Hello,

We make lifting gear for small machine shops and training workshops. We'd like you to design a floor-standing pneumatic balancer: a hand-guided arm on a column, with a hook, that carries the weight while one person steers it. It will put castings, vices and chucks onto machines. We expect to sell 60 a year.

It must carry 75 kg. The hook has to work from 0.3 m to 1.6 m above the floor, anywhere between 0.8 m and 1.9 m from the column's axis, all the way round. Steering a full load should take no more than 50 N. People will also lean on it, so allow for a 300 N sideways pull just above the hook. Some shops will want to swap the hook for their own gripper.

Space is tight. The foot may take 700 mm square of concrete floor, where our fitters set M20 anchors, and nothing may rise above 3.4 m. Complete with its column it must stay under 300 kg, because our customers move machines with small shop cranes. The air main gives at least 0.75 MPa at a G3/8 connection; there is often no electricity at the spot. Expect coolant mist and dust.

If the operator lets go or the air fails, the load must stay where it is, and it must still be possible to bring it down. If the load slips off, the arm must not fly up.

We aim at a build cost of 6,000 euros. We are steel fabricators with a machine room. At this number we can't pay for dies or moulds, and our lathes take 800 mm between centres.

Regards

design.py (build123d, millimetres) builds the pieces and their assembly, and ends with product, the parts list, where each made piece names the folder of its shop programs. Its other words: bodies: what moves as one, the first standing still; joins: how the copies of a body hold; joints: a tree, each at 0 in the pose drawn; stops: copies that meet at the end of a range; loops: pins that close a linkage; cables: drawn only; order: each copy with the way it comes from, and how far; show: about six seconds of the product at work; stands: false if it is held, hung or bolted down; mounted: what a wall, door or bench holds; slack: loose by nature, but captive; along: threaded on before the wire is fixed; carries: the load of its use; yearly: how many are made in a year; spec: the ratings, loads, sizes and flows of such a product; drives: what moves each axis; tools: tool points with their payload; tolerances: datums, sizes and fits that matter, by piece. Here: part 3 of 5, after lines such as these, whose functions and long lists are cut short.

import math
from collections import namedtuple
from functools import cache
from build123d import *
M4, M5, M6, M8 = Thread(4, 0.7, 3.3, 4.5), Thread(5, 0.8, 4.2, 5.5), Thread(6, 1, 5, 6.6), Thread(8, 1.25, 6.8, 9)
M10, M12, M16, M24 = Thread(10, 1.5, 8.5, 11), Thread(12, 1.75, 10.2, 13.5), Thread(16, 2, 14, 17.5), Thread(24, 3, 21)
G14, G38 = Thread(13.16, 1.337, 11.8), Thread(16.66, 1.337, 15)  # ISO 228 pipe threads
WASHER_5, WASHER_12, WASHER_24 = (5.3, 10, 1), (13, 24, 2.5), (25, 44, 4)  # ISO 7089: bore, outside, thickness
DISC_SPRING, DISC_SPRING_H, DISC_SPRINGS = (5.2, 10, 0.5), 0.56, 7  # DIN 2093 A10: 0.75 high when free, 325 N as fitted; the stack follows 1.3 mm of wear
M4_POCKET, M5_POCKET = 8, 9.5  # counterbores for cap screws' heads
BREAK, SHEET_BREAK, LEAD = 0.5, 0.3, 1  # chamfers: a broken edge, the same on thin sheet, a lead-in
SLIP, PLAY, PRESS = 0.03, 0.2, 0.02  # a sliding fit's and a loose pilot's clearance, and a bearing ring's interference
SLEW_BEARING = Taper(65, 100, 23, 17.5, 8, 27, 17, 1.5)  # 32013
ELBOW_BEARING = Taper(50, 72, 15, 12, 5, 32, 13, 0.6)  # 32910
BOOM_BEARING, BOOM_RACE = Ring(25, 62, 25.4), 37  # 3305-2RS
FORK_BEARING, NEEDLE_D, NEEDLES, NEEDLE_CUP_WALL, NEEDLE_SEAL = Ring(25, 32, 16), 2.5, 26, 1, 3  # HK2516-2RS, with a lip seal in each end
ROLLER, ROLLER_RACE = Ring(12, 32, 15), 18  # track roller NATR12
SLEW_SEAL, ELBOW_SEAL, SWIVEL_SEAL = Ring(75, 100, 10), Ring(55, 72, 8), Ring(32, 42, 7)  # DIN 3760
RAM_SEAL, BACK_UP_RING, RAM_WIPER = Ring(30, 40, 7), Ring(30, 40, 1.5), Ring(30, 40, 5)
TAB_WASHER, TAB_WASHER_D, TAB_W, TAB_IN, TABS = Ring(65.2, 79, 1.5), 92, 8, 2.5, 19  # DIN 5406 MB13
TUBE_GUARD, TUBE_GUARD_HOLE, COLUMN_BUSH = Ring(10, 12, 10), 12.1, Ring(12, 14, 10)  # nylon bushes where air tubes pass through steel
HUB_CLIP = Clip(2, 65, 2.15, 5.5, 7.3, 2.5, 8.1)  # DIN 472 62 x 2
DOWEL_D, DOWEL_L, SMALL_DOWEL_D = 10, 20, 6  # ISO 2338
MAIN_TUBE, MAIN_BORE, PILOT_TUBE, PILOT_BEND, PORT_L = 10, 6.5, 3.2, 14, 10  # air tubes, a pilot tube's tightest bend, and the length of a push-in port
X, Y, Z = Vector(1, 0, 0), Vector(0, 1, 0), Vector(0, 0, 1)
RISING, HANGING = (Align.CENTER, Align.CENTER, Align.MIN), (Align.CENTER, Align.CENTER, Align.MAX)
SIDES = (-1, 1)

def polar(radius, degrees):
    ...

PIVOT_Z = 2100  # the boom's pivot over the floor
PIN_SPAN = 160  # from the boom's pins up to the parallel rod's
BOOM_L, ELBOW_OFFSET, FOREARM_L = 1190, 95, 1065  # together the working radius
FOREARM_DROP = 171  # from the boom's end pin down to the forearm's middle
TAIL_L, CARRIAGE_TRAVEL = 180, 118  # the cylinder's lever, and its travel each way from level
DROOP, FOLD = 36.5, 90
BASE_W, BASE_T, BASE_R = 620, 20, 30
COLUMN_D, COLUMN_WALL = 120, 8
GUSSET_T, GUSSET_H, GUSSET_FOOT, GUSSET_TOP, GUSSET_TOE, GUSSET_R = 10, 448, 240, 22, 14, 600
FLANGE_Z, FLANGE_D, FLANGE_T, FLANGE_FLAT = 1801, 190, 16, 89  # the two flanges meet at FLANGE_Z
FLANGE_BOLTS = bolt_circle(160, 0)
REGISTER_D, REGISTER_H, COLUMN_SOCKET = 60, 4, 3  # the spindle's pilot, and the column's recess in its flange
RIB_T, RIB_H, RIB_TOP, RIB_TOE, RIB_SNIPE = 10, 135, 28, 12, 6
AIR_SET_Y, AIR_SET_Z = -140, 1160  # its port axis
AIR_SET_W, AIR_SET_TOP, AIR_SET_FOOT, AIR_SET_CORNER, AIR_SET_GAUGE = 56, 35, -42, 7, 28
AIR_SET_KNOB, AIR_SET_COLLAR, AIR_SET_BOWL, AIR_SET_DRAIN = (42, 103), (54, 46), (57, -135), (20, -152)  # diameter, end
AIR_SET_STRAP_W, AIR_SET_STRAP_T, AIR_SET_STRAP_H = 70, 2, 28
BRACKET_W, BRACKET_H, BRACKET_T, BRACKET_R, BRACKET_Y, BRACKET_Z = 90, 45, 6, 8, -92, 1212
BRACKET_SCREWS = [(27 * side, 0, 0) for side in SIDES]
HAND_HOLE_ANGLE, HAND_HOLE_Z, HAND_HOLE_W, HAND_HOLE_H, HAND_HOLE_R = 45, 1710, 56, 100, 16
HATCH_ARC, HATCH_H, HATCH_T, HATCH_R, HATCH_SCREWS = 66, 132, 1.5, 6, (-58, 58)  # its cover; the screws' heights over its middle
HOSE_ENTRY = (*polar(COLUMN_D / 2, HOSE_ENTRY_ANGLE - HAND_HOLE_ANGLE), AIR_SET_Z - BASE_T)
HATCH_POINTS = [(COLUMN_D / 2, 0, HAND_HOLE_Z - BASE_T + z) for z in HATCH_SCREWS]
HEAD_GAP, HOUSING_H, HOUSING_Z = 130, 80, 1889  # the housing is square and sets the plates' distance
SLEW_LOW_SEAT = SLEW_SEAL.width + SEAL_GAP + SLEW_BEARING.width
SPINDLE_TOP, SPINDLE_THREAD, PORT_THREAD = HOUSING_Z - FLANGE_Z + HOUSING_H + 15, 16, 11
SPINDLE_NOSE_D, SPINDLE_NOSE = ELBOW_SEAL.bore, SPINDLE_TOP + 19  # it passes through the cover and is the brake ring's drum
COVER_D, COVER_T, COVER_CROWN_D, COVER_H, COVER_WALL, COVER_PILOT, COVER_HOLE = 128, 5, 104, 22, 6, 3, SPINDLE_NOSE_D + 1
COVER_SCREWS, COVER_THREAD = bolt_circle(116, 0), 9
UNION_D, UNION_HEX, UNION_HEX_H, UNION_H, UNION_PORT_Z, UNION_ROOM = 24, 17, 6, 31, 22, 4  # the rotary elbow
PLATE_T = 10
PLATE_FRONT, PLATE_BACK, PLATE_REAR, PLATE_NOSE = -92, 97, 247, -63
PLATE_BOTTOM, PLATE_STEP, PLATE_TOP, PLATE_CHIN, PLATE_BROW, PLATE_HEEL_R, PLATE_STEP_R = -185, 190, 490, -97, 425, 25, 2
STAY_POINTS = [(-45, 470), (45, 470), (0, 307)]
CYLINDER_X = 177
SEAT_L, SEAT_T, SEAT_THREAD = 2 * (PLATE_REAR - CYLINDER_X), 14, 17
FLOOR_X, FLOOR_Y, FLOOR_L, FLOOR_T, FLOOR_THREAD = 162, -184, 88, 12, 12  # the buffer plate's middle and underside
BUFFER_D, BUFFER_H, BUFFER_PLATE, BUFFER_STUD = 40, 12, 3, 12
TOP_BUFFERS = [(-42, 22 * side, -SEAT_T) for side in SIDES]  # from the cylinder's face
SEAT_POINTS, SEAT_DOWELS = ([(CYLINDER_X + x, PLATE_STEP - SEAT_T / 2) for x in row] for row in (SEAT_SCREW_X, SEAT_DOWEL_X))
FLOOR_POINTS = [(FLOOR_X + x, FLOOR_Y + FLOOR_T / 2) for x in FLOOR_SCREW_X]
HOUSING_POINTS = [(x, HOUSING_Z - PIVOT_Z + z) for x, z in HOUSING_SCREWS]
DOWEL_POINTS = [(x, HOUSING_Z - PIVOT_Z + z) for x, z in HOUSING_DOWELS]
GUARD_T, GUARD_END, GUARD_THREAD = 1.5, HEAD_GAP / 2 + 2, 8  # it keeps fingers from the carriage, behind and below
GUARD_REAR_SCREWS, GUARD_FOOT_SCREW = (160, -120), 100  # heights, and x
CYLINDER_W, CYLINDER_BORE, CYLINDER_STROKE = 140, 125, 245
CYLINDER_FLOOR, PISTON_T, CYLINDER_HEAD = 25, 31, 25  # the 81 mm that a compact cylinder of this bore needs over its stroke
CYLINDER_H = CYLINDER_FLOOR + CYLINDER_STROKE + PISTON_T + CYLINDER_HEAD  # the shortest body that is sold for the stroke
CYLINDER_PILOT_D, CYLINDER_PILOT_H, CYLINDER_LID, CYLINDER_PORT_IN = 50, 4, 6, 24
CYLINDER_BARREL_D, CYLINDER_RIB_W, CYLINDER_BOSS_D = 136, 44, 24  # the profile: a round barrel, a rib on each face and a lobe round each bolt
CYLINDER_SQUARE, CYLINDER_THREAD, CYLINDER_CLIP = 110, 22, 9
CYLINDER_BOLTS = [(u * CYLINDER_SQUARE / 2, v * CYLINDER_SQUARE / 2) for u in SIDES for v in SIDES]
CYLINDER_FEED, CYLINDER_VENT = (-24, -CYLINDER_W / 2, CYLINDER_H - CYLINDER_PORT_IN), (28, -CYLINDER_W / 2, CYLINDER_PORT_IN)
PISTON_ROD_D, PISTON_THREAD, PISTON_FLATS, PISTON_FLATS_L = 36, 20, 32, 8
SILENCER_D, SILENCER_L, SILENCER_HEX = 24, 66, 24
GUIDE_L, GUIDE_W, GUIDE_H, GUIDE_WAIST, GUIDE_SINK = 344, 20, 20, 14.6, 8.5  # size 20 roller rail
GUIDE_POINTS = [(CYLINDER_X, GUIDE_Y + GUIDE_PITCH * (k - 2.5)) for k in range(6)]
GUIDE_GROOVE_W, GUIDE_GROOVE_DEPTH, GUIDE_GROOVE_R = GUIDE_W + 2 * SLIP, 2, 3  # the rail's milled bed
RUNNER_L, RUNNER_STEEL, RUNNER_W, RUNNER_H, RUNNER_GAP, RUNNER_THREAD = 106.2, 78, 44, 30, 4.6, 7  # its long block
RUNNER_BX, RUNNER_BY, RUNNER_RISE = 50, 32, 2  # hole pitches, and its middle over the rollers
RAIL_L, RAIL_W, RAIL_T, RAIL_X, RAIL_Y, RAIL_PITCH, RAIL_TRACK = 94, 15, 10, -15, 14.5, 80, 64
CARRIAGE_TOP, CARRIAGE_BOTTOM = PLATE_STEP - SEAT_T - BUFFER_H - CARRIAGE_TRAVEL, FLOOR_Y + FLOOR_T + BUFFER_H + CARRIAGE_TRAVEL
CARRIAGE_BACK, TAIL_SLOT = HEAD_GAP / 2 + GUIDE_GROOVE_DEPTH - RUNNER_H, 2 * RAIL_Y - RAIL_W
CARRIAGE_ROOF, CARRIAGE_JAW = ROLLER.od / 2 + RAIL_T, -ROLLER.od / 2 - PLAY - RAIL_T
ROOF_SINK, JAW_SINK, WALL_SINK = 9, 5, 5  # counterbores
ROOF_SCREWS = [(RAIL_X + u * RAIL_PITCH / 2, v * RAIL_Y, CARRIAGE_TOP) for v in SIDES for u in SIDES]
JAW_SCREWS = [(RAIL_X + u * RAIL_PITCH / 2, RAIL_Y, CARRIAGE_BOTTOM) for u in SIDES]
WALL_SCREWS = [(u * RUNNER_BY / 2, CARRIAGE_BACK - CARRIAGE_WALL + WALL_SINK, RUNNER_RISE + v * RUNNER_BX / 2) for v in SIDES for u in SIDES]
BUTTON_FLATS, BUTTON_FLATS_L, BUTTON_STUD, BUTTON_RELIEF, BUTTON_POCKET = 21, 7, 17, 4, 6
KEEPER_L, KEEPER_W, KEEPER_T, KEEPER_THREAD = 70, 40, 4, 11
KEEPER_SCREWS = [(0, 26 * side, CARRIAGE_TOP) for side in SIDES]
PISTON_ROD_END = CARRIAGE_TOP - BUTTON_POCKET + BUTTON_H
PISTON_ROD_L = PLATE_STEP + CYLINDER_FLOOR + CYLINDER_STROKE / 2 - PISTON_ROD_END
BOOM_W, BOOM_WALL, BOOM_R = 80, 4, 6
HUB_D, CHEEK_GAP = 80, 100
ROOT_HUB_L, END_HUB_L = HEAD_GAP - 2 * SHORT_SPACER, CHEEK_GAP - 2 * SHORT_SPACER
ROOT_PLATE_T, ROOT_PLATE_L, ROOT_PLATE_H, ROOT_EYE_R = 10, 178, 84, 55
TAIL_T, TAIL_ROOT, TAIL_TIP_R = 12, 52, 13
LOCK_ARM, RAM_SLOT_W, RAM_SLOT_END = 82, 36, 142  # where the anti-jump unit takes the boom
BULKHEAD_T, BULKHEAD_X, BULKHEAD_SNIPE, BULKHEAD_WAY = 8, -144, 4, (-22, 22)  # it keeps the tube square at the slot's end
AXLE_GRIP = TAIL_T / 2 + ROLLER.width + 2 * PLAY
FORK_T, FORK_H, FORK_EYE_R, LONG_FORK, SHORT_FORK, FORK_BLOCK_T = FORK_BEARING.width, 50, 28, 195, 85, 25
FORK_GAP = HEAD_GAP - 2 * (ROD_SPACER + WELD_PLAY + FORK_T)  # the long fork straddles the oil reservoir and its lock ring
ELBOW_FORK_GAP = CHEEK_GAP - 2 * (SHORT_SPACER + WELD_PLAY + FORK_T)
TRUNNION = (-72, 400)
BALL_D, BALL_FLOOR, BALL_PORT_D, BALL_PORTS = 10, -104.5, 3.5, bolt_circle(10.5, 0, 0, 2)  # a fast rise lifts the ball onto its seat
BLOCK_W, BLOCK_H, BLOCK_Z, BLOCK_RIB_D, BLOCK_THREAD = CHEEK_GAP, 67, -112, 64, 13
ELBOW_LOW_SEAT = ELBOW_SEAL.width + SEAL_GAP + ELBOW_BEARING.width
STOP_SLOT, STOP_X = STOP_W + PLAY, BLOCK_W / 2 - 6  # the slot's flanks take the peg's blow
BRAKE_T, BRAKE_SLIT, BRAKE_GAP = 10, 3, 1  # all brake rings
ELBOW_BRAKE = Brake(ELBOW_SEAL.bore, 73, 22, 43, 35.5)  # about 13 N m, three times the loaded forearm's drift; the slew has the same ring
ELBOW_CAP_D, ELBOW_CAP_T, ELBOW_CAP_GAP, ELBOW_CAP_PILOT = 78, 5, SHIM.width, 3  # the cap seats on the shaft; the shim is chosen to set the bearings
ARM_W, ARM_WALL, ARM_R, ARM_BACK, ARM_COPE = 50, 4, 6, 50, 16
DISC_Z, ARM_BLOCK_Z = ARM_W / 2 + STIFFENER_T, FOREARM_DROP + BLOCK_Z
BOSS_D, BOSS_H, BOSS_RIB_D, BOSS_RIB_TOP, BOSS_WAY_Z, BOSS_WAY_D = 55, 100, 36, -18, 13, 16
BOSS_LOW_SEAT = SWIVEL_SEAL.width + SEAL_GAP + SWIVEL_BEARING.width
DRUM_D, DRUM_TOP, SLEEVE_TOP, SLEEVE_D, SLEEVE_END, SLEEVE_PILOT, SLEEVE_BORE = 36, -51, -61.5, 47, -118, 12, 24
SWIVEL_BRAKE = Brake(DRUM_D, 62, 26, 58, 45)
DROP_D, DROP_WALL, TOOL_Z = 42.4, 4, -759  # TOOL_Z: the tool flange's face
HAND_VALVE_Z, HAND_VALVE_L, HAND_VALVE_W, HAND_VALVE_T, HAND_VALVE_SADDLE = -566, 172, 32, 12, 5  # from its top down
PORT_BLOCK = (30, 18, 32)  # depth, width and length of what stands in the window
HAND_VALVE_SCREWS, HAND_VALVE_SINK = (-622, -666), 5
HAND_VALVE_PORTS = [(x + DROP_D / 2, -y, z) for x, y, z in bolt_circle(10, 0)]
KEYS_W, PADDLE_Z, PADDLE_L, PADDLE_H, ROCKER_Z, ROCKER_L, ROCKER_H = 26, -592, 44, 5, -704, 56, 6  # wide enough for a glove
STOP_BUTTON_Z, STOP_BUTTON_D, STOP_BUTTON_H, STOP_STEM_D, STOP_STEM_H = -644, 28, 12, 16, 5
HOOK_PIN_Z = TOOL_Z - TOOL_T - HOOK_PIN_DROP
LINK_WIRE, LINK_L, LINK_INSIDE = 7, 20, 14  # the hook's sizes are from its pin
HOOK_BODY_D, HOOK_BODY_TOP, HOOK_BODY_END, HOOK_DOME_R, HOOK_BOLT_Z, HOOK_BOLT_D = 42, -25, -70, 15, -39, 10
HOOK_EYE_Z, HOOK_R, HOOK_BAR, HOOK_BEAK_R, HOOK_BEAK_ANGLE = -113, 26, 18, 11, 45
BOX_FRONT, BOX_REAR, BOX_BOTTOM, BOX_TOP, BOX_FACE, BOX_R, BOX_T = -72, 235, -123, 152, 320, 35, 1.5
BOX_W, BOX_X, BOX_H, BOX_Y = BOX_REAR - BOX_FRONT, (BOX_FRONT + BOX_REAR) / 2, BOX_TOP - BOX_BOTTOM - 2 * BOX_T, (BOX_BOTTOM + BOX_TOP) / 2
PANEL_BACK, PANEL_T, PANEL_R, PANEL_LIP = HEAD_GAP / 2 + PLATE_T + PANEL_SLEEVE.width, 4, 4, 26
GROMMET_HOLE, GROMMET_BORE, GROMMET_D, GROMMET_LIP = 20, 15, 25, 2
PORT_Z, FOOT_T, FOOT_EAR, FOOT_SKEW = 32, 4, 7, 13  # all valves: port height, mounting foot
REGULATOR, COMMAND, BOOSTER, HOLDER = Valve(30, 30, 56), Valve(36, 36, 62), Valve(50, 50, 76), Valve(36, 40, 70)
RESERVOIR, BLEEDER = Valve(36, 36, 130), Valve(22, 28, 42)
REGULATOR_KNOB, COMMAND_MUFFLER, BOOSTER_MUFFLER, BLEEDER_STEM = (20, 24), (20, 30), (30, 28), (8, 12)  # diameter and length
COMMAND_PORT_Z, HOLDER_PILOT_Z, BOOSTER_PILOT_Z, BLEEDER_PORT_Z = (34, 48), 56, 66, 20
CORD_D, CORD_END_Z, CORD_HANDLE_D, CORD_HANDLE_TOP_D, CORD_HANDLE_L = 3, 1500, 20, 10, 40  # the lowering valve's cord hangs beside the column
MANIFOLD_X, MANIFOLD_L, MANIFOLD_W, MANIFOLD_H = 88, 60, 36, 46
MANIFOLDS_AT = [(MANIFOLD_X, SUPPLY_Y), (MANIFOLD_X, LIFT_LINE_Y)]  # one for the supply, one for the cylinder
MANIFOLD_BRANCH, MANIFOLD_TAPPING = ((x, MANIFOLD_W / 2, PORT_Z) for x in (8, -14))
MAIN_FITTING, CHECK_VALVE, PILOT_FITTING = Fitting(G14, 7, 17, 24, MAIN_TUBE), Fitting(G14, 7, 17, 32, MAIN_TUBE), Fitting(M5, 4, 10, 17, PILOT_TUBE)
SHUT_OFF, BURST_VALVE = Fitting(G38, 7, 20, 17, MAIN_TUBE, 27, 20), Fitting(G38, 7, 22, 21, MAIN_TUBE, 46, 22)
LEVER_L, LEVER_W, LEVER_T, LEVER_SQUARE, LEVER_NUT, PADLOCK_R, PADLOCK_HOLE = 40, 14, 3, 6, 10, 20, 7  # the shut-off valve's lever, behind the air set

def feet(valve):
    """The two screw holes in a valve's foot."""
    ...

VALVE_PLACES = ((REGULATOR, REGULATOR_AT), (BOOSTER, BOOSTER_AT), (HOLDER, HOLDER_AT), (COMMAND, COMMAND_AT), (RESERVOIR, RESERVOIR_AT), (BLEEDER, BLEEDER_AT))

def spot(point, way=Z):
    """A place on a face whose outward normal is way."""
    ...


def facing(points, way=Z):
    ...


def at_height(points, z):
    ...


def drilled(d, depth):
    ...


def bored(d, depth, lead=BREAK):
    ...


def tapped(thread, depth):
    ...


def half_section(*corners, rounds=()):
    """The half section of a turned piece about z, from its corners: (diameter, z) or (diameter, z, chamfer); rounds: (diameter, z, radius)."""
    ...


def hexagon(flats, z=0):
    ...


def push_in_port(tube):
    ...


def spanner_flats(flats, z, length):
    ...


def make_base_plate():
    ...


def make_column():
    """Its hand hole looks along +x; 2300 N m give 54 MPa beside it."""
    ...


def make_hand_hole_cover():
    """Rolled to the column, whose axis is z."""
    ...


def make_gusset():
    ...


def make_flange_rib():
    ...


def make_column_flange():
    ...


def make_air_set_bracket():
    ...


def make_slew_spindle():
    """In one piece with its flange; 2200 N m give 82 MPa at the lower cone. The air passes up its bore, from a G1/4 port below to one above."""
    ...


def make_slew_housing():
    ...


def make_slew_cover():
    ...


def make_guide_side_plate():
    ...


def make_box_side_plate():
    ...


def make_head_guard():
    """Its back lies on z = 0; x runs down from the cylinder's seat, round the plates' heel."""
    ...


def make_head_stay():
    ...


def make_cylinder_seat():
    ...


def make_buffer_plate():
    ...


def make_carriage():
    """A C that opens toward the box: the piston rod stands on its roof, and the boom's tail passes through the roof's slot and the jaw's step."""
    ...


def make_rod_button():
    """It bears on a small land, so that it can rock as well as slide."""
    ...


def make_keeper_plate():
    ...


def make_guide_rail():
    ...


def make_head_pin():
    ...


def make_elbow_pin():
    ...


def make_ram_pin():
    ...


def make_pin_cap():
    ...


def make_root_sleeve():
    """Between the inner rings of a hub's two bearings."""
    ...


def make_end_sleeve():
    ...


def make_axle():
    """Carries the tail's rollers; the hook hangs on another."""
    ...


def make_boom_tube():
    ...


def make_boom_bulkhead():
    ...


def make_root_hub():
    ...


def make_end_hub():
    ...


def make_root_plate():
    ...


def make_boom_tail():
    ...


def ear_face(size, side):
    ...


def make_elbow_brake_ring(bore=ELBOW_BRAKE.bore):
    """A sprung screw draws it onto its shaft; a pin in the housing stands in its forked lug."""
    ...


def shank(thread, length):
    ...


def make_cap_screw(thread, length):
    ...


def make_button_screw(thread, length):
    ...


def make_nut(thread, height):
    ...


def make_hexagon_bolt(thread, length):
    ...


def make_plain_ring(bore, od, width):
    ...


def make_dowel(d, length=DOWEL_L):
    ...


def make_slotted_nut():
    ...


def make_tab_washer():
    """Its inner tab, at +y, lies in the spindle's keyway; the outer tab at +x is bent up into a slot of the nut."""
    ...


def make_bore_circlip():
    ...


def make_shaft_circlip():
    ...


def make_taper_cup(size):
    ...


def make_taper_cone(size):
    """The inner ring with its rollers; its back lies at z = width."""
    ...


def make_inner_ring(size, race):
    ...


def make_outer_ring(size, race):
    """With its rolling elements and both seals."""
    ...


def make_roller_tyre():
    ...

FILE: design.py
def make_needle_cup():
    """With both seals."""
    bore, od, width = FORK_BEARING
    lip, race = bore + SLIP, od - 2 * NEEDLE_CUP_WALL
    with BuildPart() as cup:
        revolve(half_section((lip, 0), (od, 0, BREAK), (od, width, BREAK), (lip, width), (lip, width - NEEDLE_SEAL), (race, width - NEEDLE_SEAL),
                             (race, NEEDLE_SEAL), (lip, NEEDLE_SEAL)), Axis.Z)
    return cup.part


@cache
def make_needle_cage():
    middle, room = (FORK_BEARING.bore + NEEDLE_D) / 2, FORK_BEARING.width - 2 * NEEDLE_SEAL
    with BuildPart() as cage:
        with Locations((0, 0, FORK_BEARING.width / 2)):
            Cylinder(middle + NEEDLE_D / 4, room - PLAY)
            Cylinder(middle - NEEDLE_D / 5, room, mode=Mode.SUBTRACT)
            with PolarLocations(middle, NEEDLES):
                Cylinder((NEEDLE_D - SLIP) / 2, room - 2 * LEAD)
    return cage.part


def make_wrapped_bush(size):
    wall = (size.od - size.bore) / 2
    with BuildPart() as bush:
        revolve(half_section((size.bore, 0, wall / 4), (size.od, 0, wall / 4), (size.od, size.width, wall / 4), (size.bore, size.width, wall / 4)), Axis.Z)
    return bush.part


def make_lip_seal(size):
    """The air side lies on z = 0."""
    shape = [(0.93, 0), (1, 0.1), (1, 0.9), (0.93, 1), (0.74, 1), (0.72, 0.28), (0.3, 0.28), (0.3, 0.95), (0.2, 0.95), (0, 0.72), (0.18, 0.28), (0.2, 0)]
    with BuildPart() as seal:
        revolve(half_section(*[(size.bore + across * (size.od - size.bore), up * size.width) for across, up in shape]), Axis.Z)
    return seal.part


def make_ram_seal():
    """A U-cup, its lips as they stand when free; they open to the oil at +z."""
    shape = [(0.5, 0.55), (0.3, 1), (0.12, 1), (-0.08, 0.82), (0.05, 0.4), (0.05, 0), (0.95, 0), (0.95, 0.4), (1.08, 0.82), (0.88, 1), (0.7, 1)]
    with BuildPart() as seal:
        revolve(half_section(*[(RAM_SEAL.bore + across * (RAM_SEAL.od - RAM_SEAL.bore), up * RAM_SEAL.width) for across, up in shape]), Axis.Z)
    return seal.part


def make_back_up_ring():
    with BuildPart() as ring:
        add(make_plain_ring(*BACK_UP_RING))
        Box(BACK_UP_RING.od, PLAY, BACK_UP_RING.width, align=(Align.MIN, Align.CENTER, Align.MIN), mode=Mode.SUBTRACT)
    return ring.part


def make_o_ring(bore, cord):
    with BuildPart() as ring:
        Torus((bore + cord) / 2, cord / 2)
    return ring.part


def make_ball():
    with BuildPart() as ball:
        Sphere(BALL_D / 2)
    return ball.part


def make_grommet():
    with BuildPart() as grommet:
        with Locations((0, 0, GROMMET_LIP / 2), (0, 0, -PANEL_T - GROMMET_LIP / 2)):
            Cylinder(GROMMET_D / 2, GROMMET_LIP)
        fillet(grommet.edges().filter_by(GeomType.CIRCLE), 0.4 * GROMMET_LIP)
        Cylinder(GROMMET_HOLE / 2, PANEL_T, align=HANGING)
        with facing([(0, 0, GROMMET_LIP)]):
            drilled(GROMMET_BORE, PANEL_T + 2 * GROMMET_LIP)
    return grommet.part


def make_buffer_pad():
    with BuildPart() as pad:
        revolve(half_section((0, BUFFER_PLATE), (BUFFER_D, BUFFER_PLATE), (BUFFER_D, BUFFER_H, LEAD), (0, BUFFER_H)), Axis.Z)
    return pad.part


def make_buffer_stud():
    with BuildPart() as stud:
        revolve(shank(M8, BUFFER_STUD), Axis.Z)
        Cylinder(BUFFER_D / 2, BUFFER_PLATE, align=RISING)
    return stud.part


def guide_section(play):
    half, waist, h = GUIDE_W / 2 + play, GUIDE_WAIST / 2 + play, GUIDE_H
    flank = [(half, -play), (half, 0.45 * h), (waist, 0.58 * h), (waist, 0.68 * h), (half, 0.8 * h), (half, 0.95 * h + play), (half - 0.05 * h, h + play)]
    with BuildSketch(Plane.XZ) as section:
        Polygon(*flank, *[(-x, z) for x, z in flank[::-1]], align=None)
    return section.sketch

def make_linear_guide_rail():
    with BuildPart() as rail:
        extrude(guide_section(0), GUIDE_L / 2, both=True)
        with facing([(0, y - RUNNER_RISE, GUIDE_H) for _, y in GUIDE_POINTS]):
            drilled(M6.d, GUIDE_H)
            drilled(M5_POCKET, GUIDE_SINK)
    return rail.part


def make_linear_guide_block():
    with BuildPart() as block:
        with Locations((0, 0, RUNNER_GAP)):
            Box(RUNNER_W, RUNNER_STEEL, RUNNER_H - RUNNER_GAP, align=RISING)
            Box(RUNNER_W - LEAD, RUNNER_L, RUNNER_H - RUNNER_GAP - LEAD, align=RISING)  # end caps and wipers
        extrude(guide_section(2 * SLIP), RUNNER_L / 2, both=True, mode=Mode.SUBTRACT)
        with Locations((0, 0, RUNNER_H)), GridLocations(RUNNER_BY, RUNNER_BX, 2, 2):
            drilled(M5.d, RUNNER_THREAD)
    return block.part


# ================================================================ bought: air parts and hook
def make_cylinder_body():
    room = CYLINDER_STROKE + PISTON_T
    with BuildPart() as body:
        with BuildSketch():
            Circle(CYLINDER_BARREL_D / 2)
            for turn in (0, 90):
                Rectangle(CYLINDER_W, CYLINDER_RIB_W, rotation=turn)
                SlotCenterToCenter(CYLINDER_SQUARE * math.sqrt(2), CYLINDER_W - CYLINDER_SQUARE, rotation=turn + 45)
        extrude(amount=CYLINDER_H)
        with facing([CYLINDER_FEED, CYLINDER_VENT], -Y):
            Cylinder(CYLINDER_BOSS_D / 2, CYLINDER_W / 4, align=HANGING)
        Cylinder((CYLINDER_PILOT_D - PLAY) / 2, CYLINDER_PILOT_H, align=HANGING)
        with facing([(0, 0, CYLINDER_FLOOR + room)]):
            drilled(CYLINDER_BORE, room)
            drilled(PISTON_ROD_D, CYLINDER_H)
        with facing([(0, 0, CYLINDER_H)]):
            drilled(CYLINDER_BORE, CYLINDER_LID / 2)
            drilled(CYLINDER_BORE - 2 * CYLINDER_CLIP, CYLINDER_LID)  # inside the lid's retaining ring
        with facing(at_height(CYLINDER_BOLTS, CYLINDER_H)):
            drilled(M12.core, CYLINDER_H)
            bored(M12.d, CYLINDER_THREAD, 2 * LEAD)
        with facing(at_height(CYLINDER_BOLTS, 0), -Z):
            drilled(M12.d, CYLINDER_THREAD)
        with facing([CYLINDER_FEED, CYLINDER_VENT], -Y):
            drilled(G38.d, BURST_VALVE.stud + LEAD)
            drilled(MAIN_TUBE, CYLINDER_W / 4)
    return body.part


def make_cylinder_piston():
    """The rod's end lies on z = 0."""
    rod, piston = PISTON_ROD_D - 2 * SLIP, CYLINDER_BORE - 2 * SLIP
    with BuildPart() as ram:
        revolve(half_section((0, 0), (rod, 0, BREAK), (rod, PISTON_ROD_L), (piston, PISTON_ROD_L, LEAD), (piston, PISTON_ROD_L + PISTON_T, LEAD), (0, PISTON_ROD_L + PISTON_T)), Axis.Z)
        spanner_flats(PISTON_FLATS, 0, PISTON_FLATS_L)
        with facing([(0, 0, 0)], -Z):
            tapped(M16, PISTON_THREAD)
    return ram.part


def make_silencer():
    with BuildPart() as silencer:
        revolve(shank(G38, BURST_VALVE.stud), Axis.Z)
        extrude(hexagon(SILENCER_HEX), PORT_L)
        revolve(half_section((0, PORT_L), (G38.d, PORT_L), (G38.d, 2 * PORT_L), (SILENCER_D, 2 * PORT_L, LEAD), (SILENCER_D, SILENCER_L, 3 * LEAD), (0, SILENCER_L)), Axis.Z)
        with facing([(0, 0, -BURST_VALVE.stud)], -Z):
            drilled(MAIN_TUBE, SILENCER_L)
    return silencer.part


def make_straight_fitting(size):
    with BuildPart() as fitting:
        revolve(shank(size.thread, size.stud), Axis.Z)
        extrude(hexagon(size.hexagon), size.height - PORT_L)
        with Locations((0, 0, size.height - PORT_L)):
            push_in_port(size.tube)
        Cylinder(0.35 * size.tube, 2 * size.height, mode=Mode.SUBTRACT)
    return fitting.part


def make_elbow_fitting(size):
    """The tube goes in from +x."""
    body = size.body / 2
    with BuildPart() as fitting:
        revolve(shank(size.thread, size.stud), Axis.Z)
        extrude(hexagon(size.hexagon), size.stud)
        Cylinder(body, size.height + body, align=RISING)
        with facing([(0, 0, size.height)], X):
            Cylinder(body - LEAD / 2, size.reach - PORT_L, align=RISING)
            Cylinder(0.35 * size.tube, size.reach, align=RISING, mode=Mode.SUBTRACT)
        with facing([(size.reach - PORT_L, 0, size.height)], X):
            push_in_port(size.tube)
        with facing([(0, 0, size.height + body / 2)]):
            drilled(0.75 * size.tube, 2 * size.height)
    return fitting.part


def padlock_tab(length):
    with BuildSketch() as tab:
        SlotCenterPoint((length / 2, 0), (0, 0), LEVER_W)
        with Locations((PADLOCK_R, 0)):
            Circle(PADLOCK_HOLE / 2, mode=Mode.SUBTRACT)
    return tab.sketch


def make_shut_off_valve():
    """Shut, its lever lies over the tab at -y, and a padlock goes through both."""
    top = SHUT_OFF.height + SHUT_OFF.body / 2
    with BuildPart() as valve:
        add(make_elbow_fitting(SHUT_OFF))
        with BuildSketch(Plane.XY.offset(top)):
            add(padlock_tab(PADLOCK_R), rotation=-90)
        extrude(amount=-LEVER_T)
        with Locations((0, 0, top)):
            Box(LEVER_SQUARE, LEVER_SQUARE, LEVER_T, align=RISING)
        extrude(hexagon(LEVER_NUT, top + LEVER_T), LEVER_T)  # the nut on its spindle
    return valve.part


def make_shut_off_lever():
    with BuildPart() as lever:
        extrude(padlock_tab(LEVER_L), LEVER_T)
        Box(LEVER_SQUARE, LEVER_SQUARE, LEVER_T, align=RISING, mode=Mode.SUBTRACT)
    return lever.part


def make_rotary_elbow_stem():
    with BuildPart() as stem:
        revolve(shank(G14, MAIN_FITTING.stud), Axis.Z)
        extrude(hexagon(UNION_HEX), UNION_HEX_H)
        Cylinder((UNION_D - MAIN_TUBE) / 2, UNION_PORT_Z - UNION_HEX_H, align=RISING)
        Cylinder(0.35 * MAIN_TUBE, 2 * UNION_H, mode=Mode.SUBTRACT)
    return stem.part


def make_rotary_elbow_body():
    """The tube goes in from -y."""
    with BuildPart() as body:
        revolve(half_section((UNION_D - MAIN_TUBE + 2 * SLIP, UNION_HEX_H + PLAY), (UNION_D, UNION_HEX_H + PLAY), (UNION_D, UNION_H, LEAD), (0, UNION_H),
                             (0, UNION_PORT_Z + UNION_ROOM), (UNION_D - MAIN_TUBE + 2 * SLIP, UNION_PORT_Z + UNION_ROOM)), Axis.Z)
        with facing([(0, 3 - UNION_D / 2, UNION_PORT_Z)], -Y):
            push_in_port(MAIN_TUBE)
            drilled(0.7 * MAIN_TUBE, UNION_ROOM)
    return body.part


def make_air_set():
    """Filter regulator with gauge, bowl, drain and strap; the shop's air enters at -x."""
    (knob, knob_top), (collar, collar_top), (bowl, bowl_end), (drain, drain_end) = AIR_SET_KNOB, AIR_SET_COLLAR, AIR_SET_BOWL, AIR_SET_DRAIN
    back = BRACKET_Y - AIR_SET_Y
    with BuildPart() as unit:
        with BuildSketch(Plane.XY.offset(AIR_SET_FOOT)) as plan:
            Rectangle(AIR_SET_W, AIR_SET_W)
            chamfer(plan.vertices(), AIR_SET_CORNER)
        extrude(amount=AIR_SET_TOP - AIR_SET_FOOT)
        revolve(half_section((0, AIR_SET_TOP), (collar, AIR_SET_TOP), (collar, collar_top, LEAD), (knob - 6, collar_top), (knob - 6, collar_top + 5), (knob, collar_top + 5, LEAD),
                             (knob, knob_top, 3), (0, knob_top)), Axis.Z)
        revolve(half_section((0, AIR_SET_FOOT), (0, drain_end), (drain, drain_end, 5), (drain, bowl_end), (bowl, bowl_end, 6), (bowl, AIR_SET_FOOT - 3, LEAD),
                             (bowl - 6, AIR_SET_FOOT - 3), (bowl - 6, AIR_SET_FOOT)), Axis.Z)
        with Locations((0, -AIR_SET_W / 2, 0)):
            Box(AIR_SET_GAUGE, 12, AIR_SET_GAUGE)
        with facing([(0, -AIR_SET_W / 2 - 6, 0)], -Y):
            drilled(AIR_SET_GAUGE - 5, 2)
        with Locations((0, -AIR_SET_W / 2, AIR_SET_FOOT - 8)):  # the bowl's catch
            Box(12, 8, 24)
        with Locations((0, back, AIR_SET_TOP)):
            Box(AIR_SET_STRAP_W, AIR_SET_STRAP_T, AIR_SET_STRAP_H, align=(Align.CENTER, Align.MAX, Align.MIN))
            Box(AIR_SET_W - 2 * AIR_SET_CORNER, back, AIR_SET_STRAP_T, align=(Align.CENTER, Align.MAX, Align.MIN))
        with facing([(x, back, BRACKET_Z - AIR_SET_Z) for x, _, _ in BRACKET_SCREWS], Y):
            drilled(M6.clear, AIR_SET_STRAP_T)
        for side in SIDES:
            with facing([(side * AIR_SET_W / 2, 0, 0)], side * X):
                drilled(G38.d, PORT_THREAD)
                drilled(MAIN_TUBE, AIR_SET_W / 2)
    return unit.part


def foot_and_ports(size, *ports):
    """A valve's foot, and its push-in ports: (way, tube, height)."""
    Box(size.w + 4 * FOOT_EAR, 2 * (FOOT_SKEW + FOOT_EAR), FOOT_T, align=RISING)
    with facing(at_height(feet(size), FOOT_T)):
        drilled(M4.clear, FOOT_T)
    for way, tube, z in ports:
        with facing([(way.X * size.w / 2, way.Y * size.l / 2, z)], way):
            Cylinder(tube / 2 + 3, PORT_L, align=HANGING)
            push_in_port(tube)


def valve_body(size, *ports):
    with BuildPart() as valve:
        Box(size.w, size.l, size.h, align=RISING)
        chamfer(valve.edges().filter_by(Axis.Z), 2 * LEAD)
        foot_and_ports(size, *ports)
    return valve.part


def topped(size, cap, *ports):
    """A valve with a round knob or muffler on its top."""
    with BuildPart() as valve:
        add(valve_body(size, *ports))
        revolve(half_section((0, size.h), (cap[0], size.h), (cap[0], size.h + cap[1], LEAD), (0, size.h + cap[1])), Axis.Z)
    return valve.part


def make_flow_regulator():
    """The air enters at +x; the knob sets the speed of the rise."""
    return topped(REGULATOR, REGULATOR_KNOB, (X, MAIN_TUBE, PORT_Z), (-X, MAIN_TUBE, PORT_Z))


def make_command_valve():
    """The air enters at -y, the cylinder lies at +x, and the signals for down and up at +y; the muffler's throttle sets the speed of the descent."""
    return topped(COMMAND, COMMAND_MUFFLER, (-Y, MAIN_TUBE, PORT_Z), (X, MAIN_TUBE, PORT_Z), *[(Y, PILOT_TUBE, z) for z in COMMAND_PORT_Z])


def make_volume_booster():
    return topped(BOOSTER, BOOSTER_MUFFLER, (-Y, MAIN_TUBE, PORT_Z), (Y, MAIN_TUBE, PORT_Z), (-X, PILOT_TUBE, BOOSTER_PILOT_Z))


def make_holding_valve():
    """Its spring joins the cylinder, at -x, to the reservoir at +x; the float signal joins it to the booster at -y instead."""
    return valve_body(HOLDER, (-X, MAIN_TUBE, PORT_Z), (-Y, MAIN_TUBE, PORT_Z), (X, PILOT_TUBE, PORT_Z), (-X, PILOT_TUBE, HOLDER_PILOT_Z))


def make_pilot_reservoir():
    with BuildPart() as tank:
        Cylinder(RESERVOIR.w / 2, RESERVOIR.h, align=RISING)
        fillet(tank.edges().group_by(Axis.Z)[-1], RESERVOIR.w / 4)
        foot_and_ports(RESERVOIR, (X, PILOT_TUBE, PORT_Z), (-X, PILOT_TUBE, BOOSTER_PILOT_Z))
    return tank.part


def make_lowering_valve():
    """The cord is fast in the stem at -y."""
    stem, length = BLEEDER_STEM
    with BuildPart() as valve:
        add(valve_body(BLEEDER, (Y, PILOT_TUBE, BLEEDER_PORT_Z)))
        with facing([(0, -BLEEDER.l / 2, BLEEDER_PORT_Z)], -Y):
            Cylinder(stem / 2, length, align=RISING)
            Cylinder((CORD_D + PLAY) / 2, length, align=RISING, mode=Mode.SUBTRACT)
    return valve.part


def make_cord_handle():
    """The cord's knot lies in its hollow."""
    bore, hollow, roof = CORD_D + PLAY, CORD_HANDLE_TOP_D, -CORD_HANDLE_L / 2
    with BuildPart() as handle:
        revolve(half_section((bore, 0), (bore, roof), (hollow, roof), (hollow, -CORD_HANDLE_L), (CORD_HANDLE_D, -CORD_HANDLE_L, 2 * LEAD), (CORD_HANDLE_TOP_D, 0, LEAD)), Axis.Z)
    return handle.part


def make_hand_valve():
    """Its saddle lies on the drop tube at x = 0; the four tubes come from above into the block that stands in the window. Two cheeks guard the rocker."""
    top = (Align.MIN, Align.CENTER, Align.MAX)
    with BuildPart() as valve:
        with Locations((-HAND_VALVE_T, 0, 0)):
            Box(HAND_VALVE_T + HAND_VALVE_SADDLE, HAND_VALVE_W, HAND_VALVE_L, align=top)
        chamfer(valve.faces().sort_by(Axis.X)[0].edges().filter_by(Axis.Y), 2 * LEAD)
        with Locations((DROP_D / 2, 0, 0)):
            Cylinder(DROP_D / 2, HAND_VALVE_L, align=HANGING, mode=Mode.SUBTRACT)
        Box(*PORT_BLOCK, align=top)
        with BuildSketch(Plane.YZ.offset(-HAND_VALVE_T)):
            with Locations((0, ROCKER_Z - HAND_VALVE_Z)):
                Rectangle(HAND_VALVE_W, ROCKER_L)
                Rectangle(KEYS_W + LEAD, ROCKER_L, mode=Mode.SUBTRACT)
        extrude(amount=-ROCKER_H)
        with facing([(-HAND_VALVE_T, 0, z - HAND_VALVE_Z) for z in HAND_VALVE_SCREWS], -X):
            drilled(M4.clear, HAND_VALVE_T + HAND_VALVE_SADDLE)
            drilled(M4_POCKET, HAND_VALVE_SINK)
        with facing(HAND_VALVE_PORTS):
            drilled(PILOT_TUBE + PLAY, PORT_L)
    return valve.part


def make_hand_valve_rocker():
    """Its upper end raises and its lower end lowers; it springs back to the middle."""
    with BuildPart() as rocker:
        with BuildSketch(Plane.XZ):
            Polygon((0, -ROCKER_L / 2), (0, ROCKER_L / 2), (-ROCKER_H, ROCKER_L / 2), (-ROCKER_H / 2, 0), (-ROCKER_H, -ROCKER_L / 2), align=None)
        extrude(amount=KEYS_W / 2, both=True)
    return rocker.part


def make_float_paddle():
    """The hand that grips the tube squeezes it."""
    with BuildPart() as paddle:
        with BuildSketch(Plane.YZ):
            RectangleRounded(KEYS_W, PADDLE_L, PADDLE_H)
        extrude(amount=-PADDLE_H)
        fillet(paddle.faces().sort_by(Axis.X)[0].edges(), PADDLE_H / 2)
    return paddle.part


def make_stop_button():
    """It latches when struck, and is turned to let go."""
    with BuildPart() as button:
        revolve(half_section((0, 0), (STOP_STEM_D, 0), (STOP_STEM_D, STOP_STEM_H), (STOP_BUTTON_D, STOP_STEM_H), (STOP_BUTTON_D, STOP_BUTTON_H), (0, STOP_BUTTON_H),
                             rounds=[(STOP_BUTTON_D, STOP_BUTTON_H, STOP_STEM_H)]), Axis.Z)
    return button.part


def make_hook_link():
    """Its origin is the middle of the axle that it hangs on."""
    drop = (LINK_INSIDE - ROLLER.bore) / 2
    with BuildPart() as link:
        with BuildSketch(Plane.XZ):
            with Locations((0, -drop - LINK_L / 2)):
                SlotCenterToCenter(LINK_L, LINK_INSIDE + 2 * LINK_WIRE, rotation=90)
                SlotCenterToCenter(LINK_L, LINK_INSIDE, rotation=90, mode=Mode.SUBTRACT)
        extrude(amount=LINK_WIRE / 2, both=True)
        fillet([edge for face in link.faces().filter_by(Plane.XZ) for edge in face.edges()], 0.45 * LINK_WIRE)
    return link.part


def hook_yoke(inset):
    d, top, end = HOOK_BODY_D - 2 * inset, HOOK_BODY_TOP - inset, HOOK_BODY_END + inset
    return half_section((0, end), (d, end, HOOK_DOME_R / 3), (d, top), (0, top), rounds=[(d, top, HOOK_DOME_R - inset)])


def make_hook():
    """The yoke, whose two halves are bolted round the link, and the forged hook that swivels in it; the throat opens to +x."""
    shoulder, turn = polar(HOOK_R, 140), polar(HOOK_BEAK_R, 180 - HOOK_BEAK_ANGLE)
    beak = (HOOK_R + HOOK_BEAK_R + turn[0], HOOK_EYE_Z + turn[1])
    with BuildPart() as hook:
        revolve(hook_yoke(0), Axis.Z)
        Box(HOOK_BODY_D, LEAD, -HOOK_BODY_END, align=HANGING, mode=Mode.SUBTRACT)
        revolve(hook_yoke(LEAD), Axis.Z)
        for side in SIDES:
            with facing([(0, side * HOOK_BODY_D / 2, HOOK_BOLT_Z)], side * Y):
                drilled(HOOK_BOLT_D, HOOK_BOLT_D / 2)
        with BuildLine(Plane.XZ) as spine:
            neck = Spline((0, HOOK_BODY_END + 2 * LEAD), (shoulder[0], HOOK_EYE_Z + shoulder[1]), tangents=[(0, -1), polar(1, -130)])
            belly = ThreePointArc(neck @ 1, (0, HOOK_EYE_Z - HOOK_R), (HOOK_R, HOOK_EYE_Z))
            RadiusArc(belly @ 1, beak, HOOK_BEAK_R)
        with BuildSketch(Plane.XY.offset(HOOK_BODY_END + 2 * LEAD)):
            Circle(HOOK_BAR / 2)
        sweep(path=spine.wire())
        with facing([(beak[0], 0, beak[1])], Z.rotate(Axis.Y, HOOK_BEAK_ANGLE)):
            Cone(0.49 * HOOK_BAR, HOOK_BAR / 5, HOOK_BAR / 2, align=RISING)
        add(make_hook_link(), mode=Mode.SUBTRACT)
    return hook.part


def make_hook_latch():
    with BuildPart() as latch:
        with BuildSketch(Plane.XZ):
            with BuildLine():
                Line((HOOK_BAR / 6, HOOK_BODY_END - HOOK_BAR / 2), (HOOK_R - HOOK_BAR / 6, HOOK_EYE_Z))
            trace(line_width=LINK_WIRE)
        extrude(amount=HOOK_BAR / 3, both=True)
        add(make_hook(), mode=Mode.SUBTRACT)
    return latch.part


def across(side, y=0):
    """A place on a pivot's axis, y out from the middle, looking outward."""
    return Pos(0, side * y, 0) * Rot(-90 * side, 0, 0)


def both_sides(frames, y):
    return [frame * across(side, y) for frame in frames for side in SIDES]


def spread(frame, points, z=0):
    return [frame * Pos(point[0], point[1], z) for point in points]


def through_plates(frame, points, y):
    return [frame * Pos(x, 0, z) * across(side, y) for side in SIDES for x, z in points]


UPRIGHT = Rot(90, 0, 0)  # stands a plate up, its thickness toward -y
OUTSIDE, CHEEK_OUTSIDE = HEAD_GAP / 2 + PLATE_T, CHEEK_GAP / 2 + PLATE_T
FLANGE, HOUSING, HEAD = Pos(0, 0, FLANGE_Z), Pos(0, 0, HOUSING_Z), Pos(0, 0, PIVOT_Z)
COLUMN = Pos(0, 0, BASE_T) * Rot(0, 0, HAND_HOLE_ANGLE)
AIR_SET, ROD_PIN, TRUNNIONS = Pos(0, AIR_SET_Y, AIR_SET_Z), HEAD * Pos(0, 0, PIN_SPAN), HEAD * Pos(TRUNNION[0], 0, TRUNNION[1])
BOOM, ROD = HEAD * Rot(0, -DROOP, 0), ROD_PIN * Rot(0, -DROOP, 0)
BOOM_END, ROD_END, TAIL, RAM_PIN = BOOM * Pos(-BOOM_L, 0, 0), ROD * Pos(-BOOM_L, 0, 0), BOOM * Pos(TAIL_L, 0, 0), BOOM * Pos(-LOCK_ARM, 0, 0)
LOCK_REACH = TRUNNIONS.position - RAM_PIN.position
LOCK = TRUNNIONS * Rot(0, math.degrees(math.atan2(LOCK_REACH.X, LOCK_REACH.Z)), 0)
EYE = LOCK * Pos(0, 0, -LOCK_REACH.length)
CYLINDER, CARRIAGE = HEAD * Pos(CYLINDER_X, 0, PLATE_STEP), Pos(CYLINDER_X, 0, TAIL.position.Z)
GUIDE = HEAD * Pos(0, HEAD_GAP / 2 + GUIDE_GROOVE_DEPTH, 0) * UPRIGHT
ELBOW, ELBOW_TOP = Pos(BOOM_END.position), Pos(ROD_END.position)
BLOCK = ELBOW * Pos(-ELBOW_OFFSET, 0, BLOCK_Z)
FOREARM = ELBOW * Pos(-ELBOW_OFFSET, 0, -FOREARM_DROP) * Rot(0, 0, FOLD - 180)
TIP = FOREARM * Pos(FOREARM_L, 0, 0)
HOOK, HAND_VALVE = TIP * Pos(0, 0, HOOK_PIN_Z), TIP * Pos(-DROP_D / 2, 0, HAND_VALVE_Z)
PADDLE, STOP_BUTTON, ROCKER = (TIP * Pos(-DROP_D / 2 - HAND_VALVE_T, 0, z) for z in (PADDLE_Z, STOP_BUTTON_Z, ROCKER_Z))
PANEL = HEAD * Pos(0, -PANEL_BACK, 0) * UPRIGHT
VALVES = PANEL * Pos(0, 0, PANEL_T)
SUPPLY_MANIFOLD, LIFT_MANIFOLD = spread(VALVES, MANIFOLDS_AT)
METERING, RELAY, HOLDING, COMMANDING, STORE, LOWERING = spread(VALVES, [at for _, at in VALVE_PLACES])
CORD_STEM = LOWERING * Pos(0, -BLEEDER.l / 2 - BLEEDER_STEM[1], BLEEDER_PORT_Z)
CORD_HANDLE = Pos(CORD_STEM.position.X, CORD_STEM.position.Y, CORD_END_Z)
COVER = HEAD * Location(Plane(origin=(BOX_X, -BOX_FACE, BOX_Y), x_dir=-X, z_dir=Y))

SLEW_BEARINGS = [HOUSING * spot((0, 0, SLEW_LOW_SEAT), -Z), HOUSING * Pos(0, 0, HOUSING_H - SLEW_BEARING.width)]
ELBOW_BEARINGS = [BLOCK * spot((0, 0, ELBOW_LOW_SEAT), -Z), BLOCK * Pos(0, 0, BLOCK_H - ELBOW_BEARING.width)]
BOOM_BEARINGS = both_sides([BOOM], ROOT_HUB_L / 2 - BOOM_BEARING.width) + both_sides([BOOM_END], END_HUB_L / 2 - BOOM_BEARING.width)
SWIVEL_BEARINGS = [TIP * spot((0, 0, BOSS_LOW_SEAT - BOSS_H / 2), -Z), TIP * Pos(0, 0, BOSS_RIB_TOP)]
FORK_EYES = both_sides([ROD * Rot(0, 180, 0)], FORK_GAP / 2) + both_sides([ROD_END], ELBOW_FORK_GAP / 2)
FORK_BLOCKS = [ROD * Pos(-LONG_FORK, 0, 0) * Rot(0, -90, 0), ROD_END * Pos(SHORT_FORK, 0, 0) * Rot(0, 90, 0)]
PIN_CAPS = both_sides([HEAD, ROD_PIN], OUTSIDE) + both_sides([RAM_PIN], BOOM_W / 2 + ROOT_PLATE_T) + both_sides([ELBOW, ELBOW_TOP], CHEEK_OUTSIDE)
BUFFERS = [HEAD * Pos(CYLINDER_X, 0, FLOOR_Y + FLOOR_T), *[CYLINDER * spot(place, -Z) for place in TOP_BUFFERS]]
ELBOW_STOP = BLOCK * Location(Plane(origin=(STOP_X, 0, 0), x_dir=Y, z_dir=X))
ELBOW_CAP, ELBOW_RING, BRAKE_RING = FOREARM * Pos(0, 0, ARM_BLOCK_Z + BLOCK_H), BLOCK * Pos(0, 0, -BRAKE_GAP - BRAKE_T), TIP * Pos(0, 0, DRUM_TOP - BRAKE_T)
SLEW_RING = HOUSING * Pos(0, 0, HOUSING_H + COVER_H + BRAKE_GAP) * Rot(0, 0, 90)
BRAKES = ((ELBOW_RING, ELBOW_BRAKE), (SLEW_RING, ELBOW_BRAKE), (BRAKE_RING, SWIVEL_BRAKE))
NUT_EARS, SPRING_EARS = ([ring * spot(ear_face(size, side), side * Y) for ring, size in BRAKES] for side in SIDES)
ELBOW_SPRING_SEAT, SLEW_SPRING_SEAT, SWIVEL_SPRING_SEAT, SWIVEL_NUT_SEAT = (ear * Pos(0, 0, WASHER_5[2]) for ear in (*SPRING_EARS, NUT_EARS[-1]))
GUARD = HEAD * Location(Plane(origin=(PLATE_REAR + GUARD_T, 0, PLATE_STEP), x_dir=-Z, z_dir=-X))
GUARD_SCREWS = [HEAD * spot((x, side * (HEAD_GAP + PLATE_T) / 2, z), way) for x, z, way in
                (*[(PLATE_REAR + GUARD_T, z, X) for z in GUARD_REAR_SCREWS], (GUARD_FOOT_SCREW, PLATE_BOTTOM - GUARD_T, -Z)) for side in SIDES]
COLUMN_ENTRY = COLUMN * spot(HOSE_ENTRY, (*HOSE_ENTRY[:2], 0)) * Pos(0, 0, -(COLUMN_WALL + COLUMN_BUSH.width) / 2)
BULKHEAD = BOOM * Location(Plane(origin=(BULKHEAD_X - BULKHEAD_T, 0, 0), x_dir=Y, z_dir=X))
BULKHEAD_GUARD = BULKHEAD * Pos(*BULKHEAD_WAY, (BULKHEAD_T - TUBE_GUARD.width) / 2)
TUBE_GUARDS = [ELBOW_CAP * Pos(0, 0, -ELBOW_CAP_PILOT), BULKHEAD_GUARD, FOREARM * Pos(0, 0, ARM_W / 2 - ARM_WALL - LEAD)]
UNION = FLANGE * Pos(0, 0, SPINDLE_NOSE)
AIR_SET_OUTLET = AIR_SET * Location(Plane(origin=(AIR_SET_W / 2, 0, 0), x_dir=Y, z_dir=X))
CYLINDER_PORT = CYLINDER * Location(Plane(origin=CYLINDER_FEED, x_dir=-Z, z_dir=-Y))
MANIFOLD_PORTS = [*[spot((side * MANIFOLD_L / 2, 0, PORT_Z), side * X) for side in SIDES], spot(MANIFOLD_BRANCH, Y)]
SUPPLY_INLET, FLOAT_FEED, LIFT_FEED = (SUPPLY_MANIFOLD * place for place in MANIFOLD_PORTS)
LIFT_INLET, FLOAT_INLET, LIFT_OUTLET = (LIFT_MANIFOLD * place for place in MANIFOLD_PORTS)
SPINDLE_INLET = FLANGE * spot((0, 0, -REGISTER_H), -Z)
CONTROL_FEED, LOWERING_FEED = (manifold * spot(MANIFOLD_TAPPING, Y) for manifold in (SUPPLY_MANIFOLD, LIFT_MANIFOLD))
NUT_12, THIN_NUT_12, LOCK_NUT_5 = 10.8, 6, 6.2  # heights: ISO 4032, 4035 and 10511


if __name__ == "__main__":
    gusset, rib, stay, guide_rail, pin_cap, washer = make_gusset(), make_flange_rib(), make_head_stay(), make_guide_rail(), make_pin_cap(), make_plain_ring(*WASHER_12)
    assembly = Compound(children=[
        Location() * make_base_plate(),  # Base plate-1
        COLUMN * make_column(),  # Column-1
        COLUMN * Pos(0, 0, HAND_HOLE_Z - BASE_T) * make_hand_hole_cover(),  # Hand hole cover-1
        *[COLUMN * spot((x + HATCH_T, y, z), X) * make_button_screw(M4, 8) for x, y, z in HATCH_POINTS],  # Hand hole screw
        *[Rot(0, 0, 45 + 90 * k) * Pos(COLUMN_D / 2, GUSSET_T / 2, BASE_T) * UPRIGHT * gusset for k in range(4)],  # Gusset
        FLANGE * Pos(0, 0, -FLANGE_T) * make_column_flange(),  # Column flange-1
        *[FLANGE * Rot(0, 0, 90 * k) * Pos(COLUMN_D / 2, RIB_T / 2, -FLANGE_T) * UPRIGHT * rib for k in range(4)],  # Flange rib
        Pos(0, BRACKET_Y, BRACKET_Z) * across(1) * make_air_set_bracket(),  # Air set bracket-1
        COLUMN_ENTRY * make_plain_ring(*COLUMN_BUSH),  # Column bush-1
        *[place * make_plain_ring(*TUBE_GUARD) for place in TUBE_GUARDS],  # Tube guard
        AIR_SET * make_air_set(),  # Air set-1
        *[spot((x, BRACKET_Y - AIR_SET_STRAP_T, BRACKET_Z), -Y) * make_cap_screw(M6, 8) for x, _, _ in BRACKET_SCREWS],  # Air set screw
        AIR_SET_OUTLET * make_shut_off_valve(),  # Shut-off valve-1
        AIR_SET_OUTLET * Pos(0, 0, SHUT_OFF.height + SHUT_OFF.body / 2) * make_shut_off_lever(),  # Shut-off lever-1
        *[place * make_straight_fitting(MAIN_FITTING) for place in (SPINDLE_INLET, SUPPLY_INLET, LIFT_INLET, FLOAT_INLET, LIFT_OUTLET)],  # Main fitting

        FLANGE * make_slew_spindle(),  # Slew spindle-1
        *[FLANGE * spot(point, -Z) * make_hexagon_bolt(M12, 70) for point in at_height(FLANGE_BOLTS, -FLANGE_T)],  # Flange bolt
        *[place * washer for place in spread(FLANGE, FLANGE_BOLTS, FLANGE_T)],  # Flange washer
        *[place * make_nut(M12, NUT_12) for place in spread(FLANGE, FLANGE_BOLTS, FLANGE_T + WASHER_12[2])],  # Flange nut

        *[place * make_nut(M12, THIN_NUT_12) for place in spread(FLANGE, FLANGE_BOLTS, FLANGE_T + WASHER_12[2] + NUT_12)],  # Flange lock nut
        HOUSING * make_slew_housing(),  # Slew housing-1
        HOUSING * make_lip_seal(SLEW_SEAL),  # Slew seal-1
        *[place * make_taper_cup(SLEW_BEARING) for place in SLEW_BEARINGS],  # Slew bearing cup
        *[place * make_taper_cone(SLEW_BEARING) for place in SLEW_BEARINGS],  # Slew bearing cone
        HOUSING * Pos(0, 0, HOUSING_H) * make_tab_washer(),  # Tab washer-1
        HOUSING * Pos(0, 0, HOUSING_H + TAB_WASHER.width) * make_slotted_nut(),  # Slew nut-1
        HOUSING * Pos(0, 0, HOUSING_H) * make_slew_cover(),  # Slew cover-1
        *[place * make_cap_screw(M5, 12) for place in spread(HOUSING, COVER_SCREWS, HOUSING_H + COVER_T)],  # Slew cover screw
        SLEW_RING * make_elbow_brake_ring(),  # Slew brake ring-1
        SLEW_SPRING_SEAT * Pos(0, 0, DISC_SPRINGS * DISC_SPRING_H) * make_cap_screw(M5, 35),  # Slew brake screw-1
        UNION * make_rotary_elbow_stem(),  # Rotary elbow stem-1
        UNION * make_rotary_elbow_body(),  # Rotary elbow body-1

        HEAD * Pos(0, -HEAD_GAP / 2, 0) * UPRIGHT * make_box_side_plate(),  # Box side plate-1
        HEAD * Pos(0, OUTSIDE, 0) * UPRIGHT * make_guide_side_plate(),  # Guide side plate-1
        *[place * make_dowel(DOWEL_D) for place in through_plates(HEAD, DOWEL_POINTS, OUTSIDE - DOWEL_L)],  # Housing dowel
        *[place * make_cap_screw(M16, 35) for place in through_plates(HEAD, HOUSING_POINTS, OUTSIDE)],  # Housing screw
        *[HEAD * Pos(x, 0, z) * UPRIGHT * stay for x, z in STAY_POINTS],  # Head stay
        *[place * washer for place in through_plates(HEAD, STAY_POINTS, OUTSIDE)],  # Stay washer
        *[place * make_cap_screw(M12, 30) for place in through_plates(HEAD, STAY_POINTS, OUTSIDE + WASHER_12[2])],  # Stay screw
        CYLINDER * make_cylinder_seat(),  # Cylinder seat-1
        *[place * make_cap_screw(M8, 25) for place in through_plates(HEAD, SEAT_POINTS, OUTSIDE)],  # Seat screw
        *[HEAD * Pos(x, 0, z) * across(1, OUTSIDE - DOWEL_L) * make_dowel(SMALL_DOWEL_D) for x, z in SEAT_DOWELS],  # Seat dowel
        HEAD * Pos(FLOOR_X, 0, FLOOR_Y) * make_buffer_plate(),  # Buffer plate-1
        *[place * make_cap_screw(M6, 20) for place in through_plates(HEAD, FLOOR_POINTS, OUTSIDE)],  # Buffer plate screw
        *[place * make_buffer_stud() for place in BUFFERS],  # Buffer stud
        *[place * make_buffer_pad() for place in BUFFERS],  # Buffer pad
        GUARD * make_head_guard(),  # Head guard-1
        *[place * make_button_screw(M4, 8) for place in GUARD_SCREWS],  # Guard screw

        GUIDE * Pos(CYLINDER_X, RUNNER_RISE, 0) * make_linear_guide_rail(),  # Linear guide rail-1
        *[place * make_cap_screw(M5, 18) for place in spread(GUIDE, GUIDE_POINTS, GUIDE_H - GUIDE_SINK)],  # Linear guide screw
        CARRIAGE * Pos(0, CARRIAGE_BACK + RUNNER_H, RUNNER_RISE) * UPRIGHT * make_linear_guide_block(),  # Linear guide block-1
        CARRIAGE * make_carriage(),  # Carriage-1
        *[CARRIAGE * spot(point, -Y) * make_cap_screw(M5, 10) for point in WALL_SCREWS],  # Carriage short screw
        CARRIAGE * Pos(0, 0, CARRIAGE_TOP - BUTTON_POCKET) * make_rod_button(),  # Rod button-1
        CARRIAGE * Pos(0, 0, CARRIAGE_TOP) * make_keeper_plate(),  # Keeper plate-1
        *[place * make_button_screw(M6, 12) for place in spread(CARRIAGE, KEEPER_SCREWS, CARRIAGE_TOP + KEEPER_T)],  # Keeper screw
        *[CARRIAGE * Pos(RAIL_X, side * RAIL_Y, CARRIAGE_ROOF - RAIL_T) * guide_rail for side in SIDES],  # Roof rail
        CARRIAGE * Pos(RAIL_X, RAIL_Y, CARRIAGE_JAW) * guide_rail,  # Jaw rail-1
        *[place * make_cap_screw(M5, 20) for place in spread(CARRIAGE, ROOF_SCREWS, CARRIAGE_TOP - ROOF_SINK)],  # Roof rail screw
        *[CARRIAGE * spot((x, y, z + JAW_SINK), -Z) * make_cap_screw(M5, 20) for x, y, z in JAW_SCREWS],  # Jaw rail screw
        CYLINDER * make_cylinder_body(),  # Lift cylinder-1
        CARRIAGE * Pos(0, 0, PISTON_ROD_END) * make_cylinder_piston(),  # Lift piston-1
        *[CYLINDER * spot(point, -Z) * make_cap_screw(M12, 30) for point in at_height(CYLINDER_BOLTS, -SEAT_T)],  # Cylinder bolt
        CYLINDER_PORT * make_elbow_fitting(BURST_VALVE),  # Burst valve-1
        CYLINDER * spot(CYLINDER_VENT, -Y) * make_silencer(),  # Silencer-1

        BOOM * make_boom_tube(),  # Boom tube-1
        BULKHEAD * make_boom_bulkhead(),  # Boom bulkhead-1
        *[place * make_root_plate() for place in both_sides([BOOM], BOOM_W / 2)],  # Root plate
        BOOM * UPRIGHT * make_root_hub(),  # Root hub-1
        BOOM_END * UPRIGHT * make_end_hub(),  # End hub-1
        BOOM * Pos(0, TAIL_T / 2, 0) * UPRIGHT * make_boom_tail(),  # Boom tail-1
        *[place * Pos(0, 0, -HUB_CLIP.thick) * make_bore_circlip() for place in BOOM_BEARINGS],  # Hub circlip
        *[place * make_outer_ring(BOOM_BEARING, BOOM_RACE) for place in BOOM_BEARINGS],  # Boom bearing outer
        *[place * make_inner_ring(BOOM_BEARING, BOOM_RACE) for place in BOOM_BEARINGS],  # Boom bearing inner
        HEAD * across(1, BOOM_BEARING.width - ROOT_HUB_L / 2) * make_root_sleeve(),  # Root sleeve-1
        ELBOW * across(1, BOOM_BEARING.width - END_HUB_L / 2) * make_end_sleeve(),  # End sleeve-1
        *[place * UPRIGHT * make_axle() for place in (TAIL, HOOK)],  # Axle
        *[place * make_shaft_circlip() for place in both_sides([TAIL, HOOK], AXLE_GRIP)],  # Axle circlip
        *[place * make_inner_ring(ROLLER, ROLLER_RACE) for place in both_sides([TAIL], TAIL_T / 2)],  # Roller hub
        *[place * make_roller_tyre() for place in both_sides([TAIL], TAIL_T / 2)],  # Roller tyre
        *[place * UPRIGHT * make_head_pin() for place in (HEAD, ROD_PIN)],  # Head pin
        *[place * UPRIGHT * make_elbow_pin() for place in (ELBOW, ELBOW_TOP)],  # Elbow pin
        RAM_PIN * UPRIGHT * make_ram_pin(),  # Ram pin-1
        *[place * pin_cap for place in PIN_CAPS],  # Pin cap
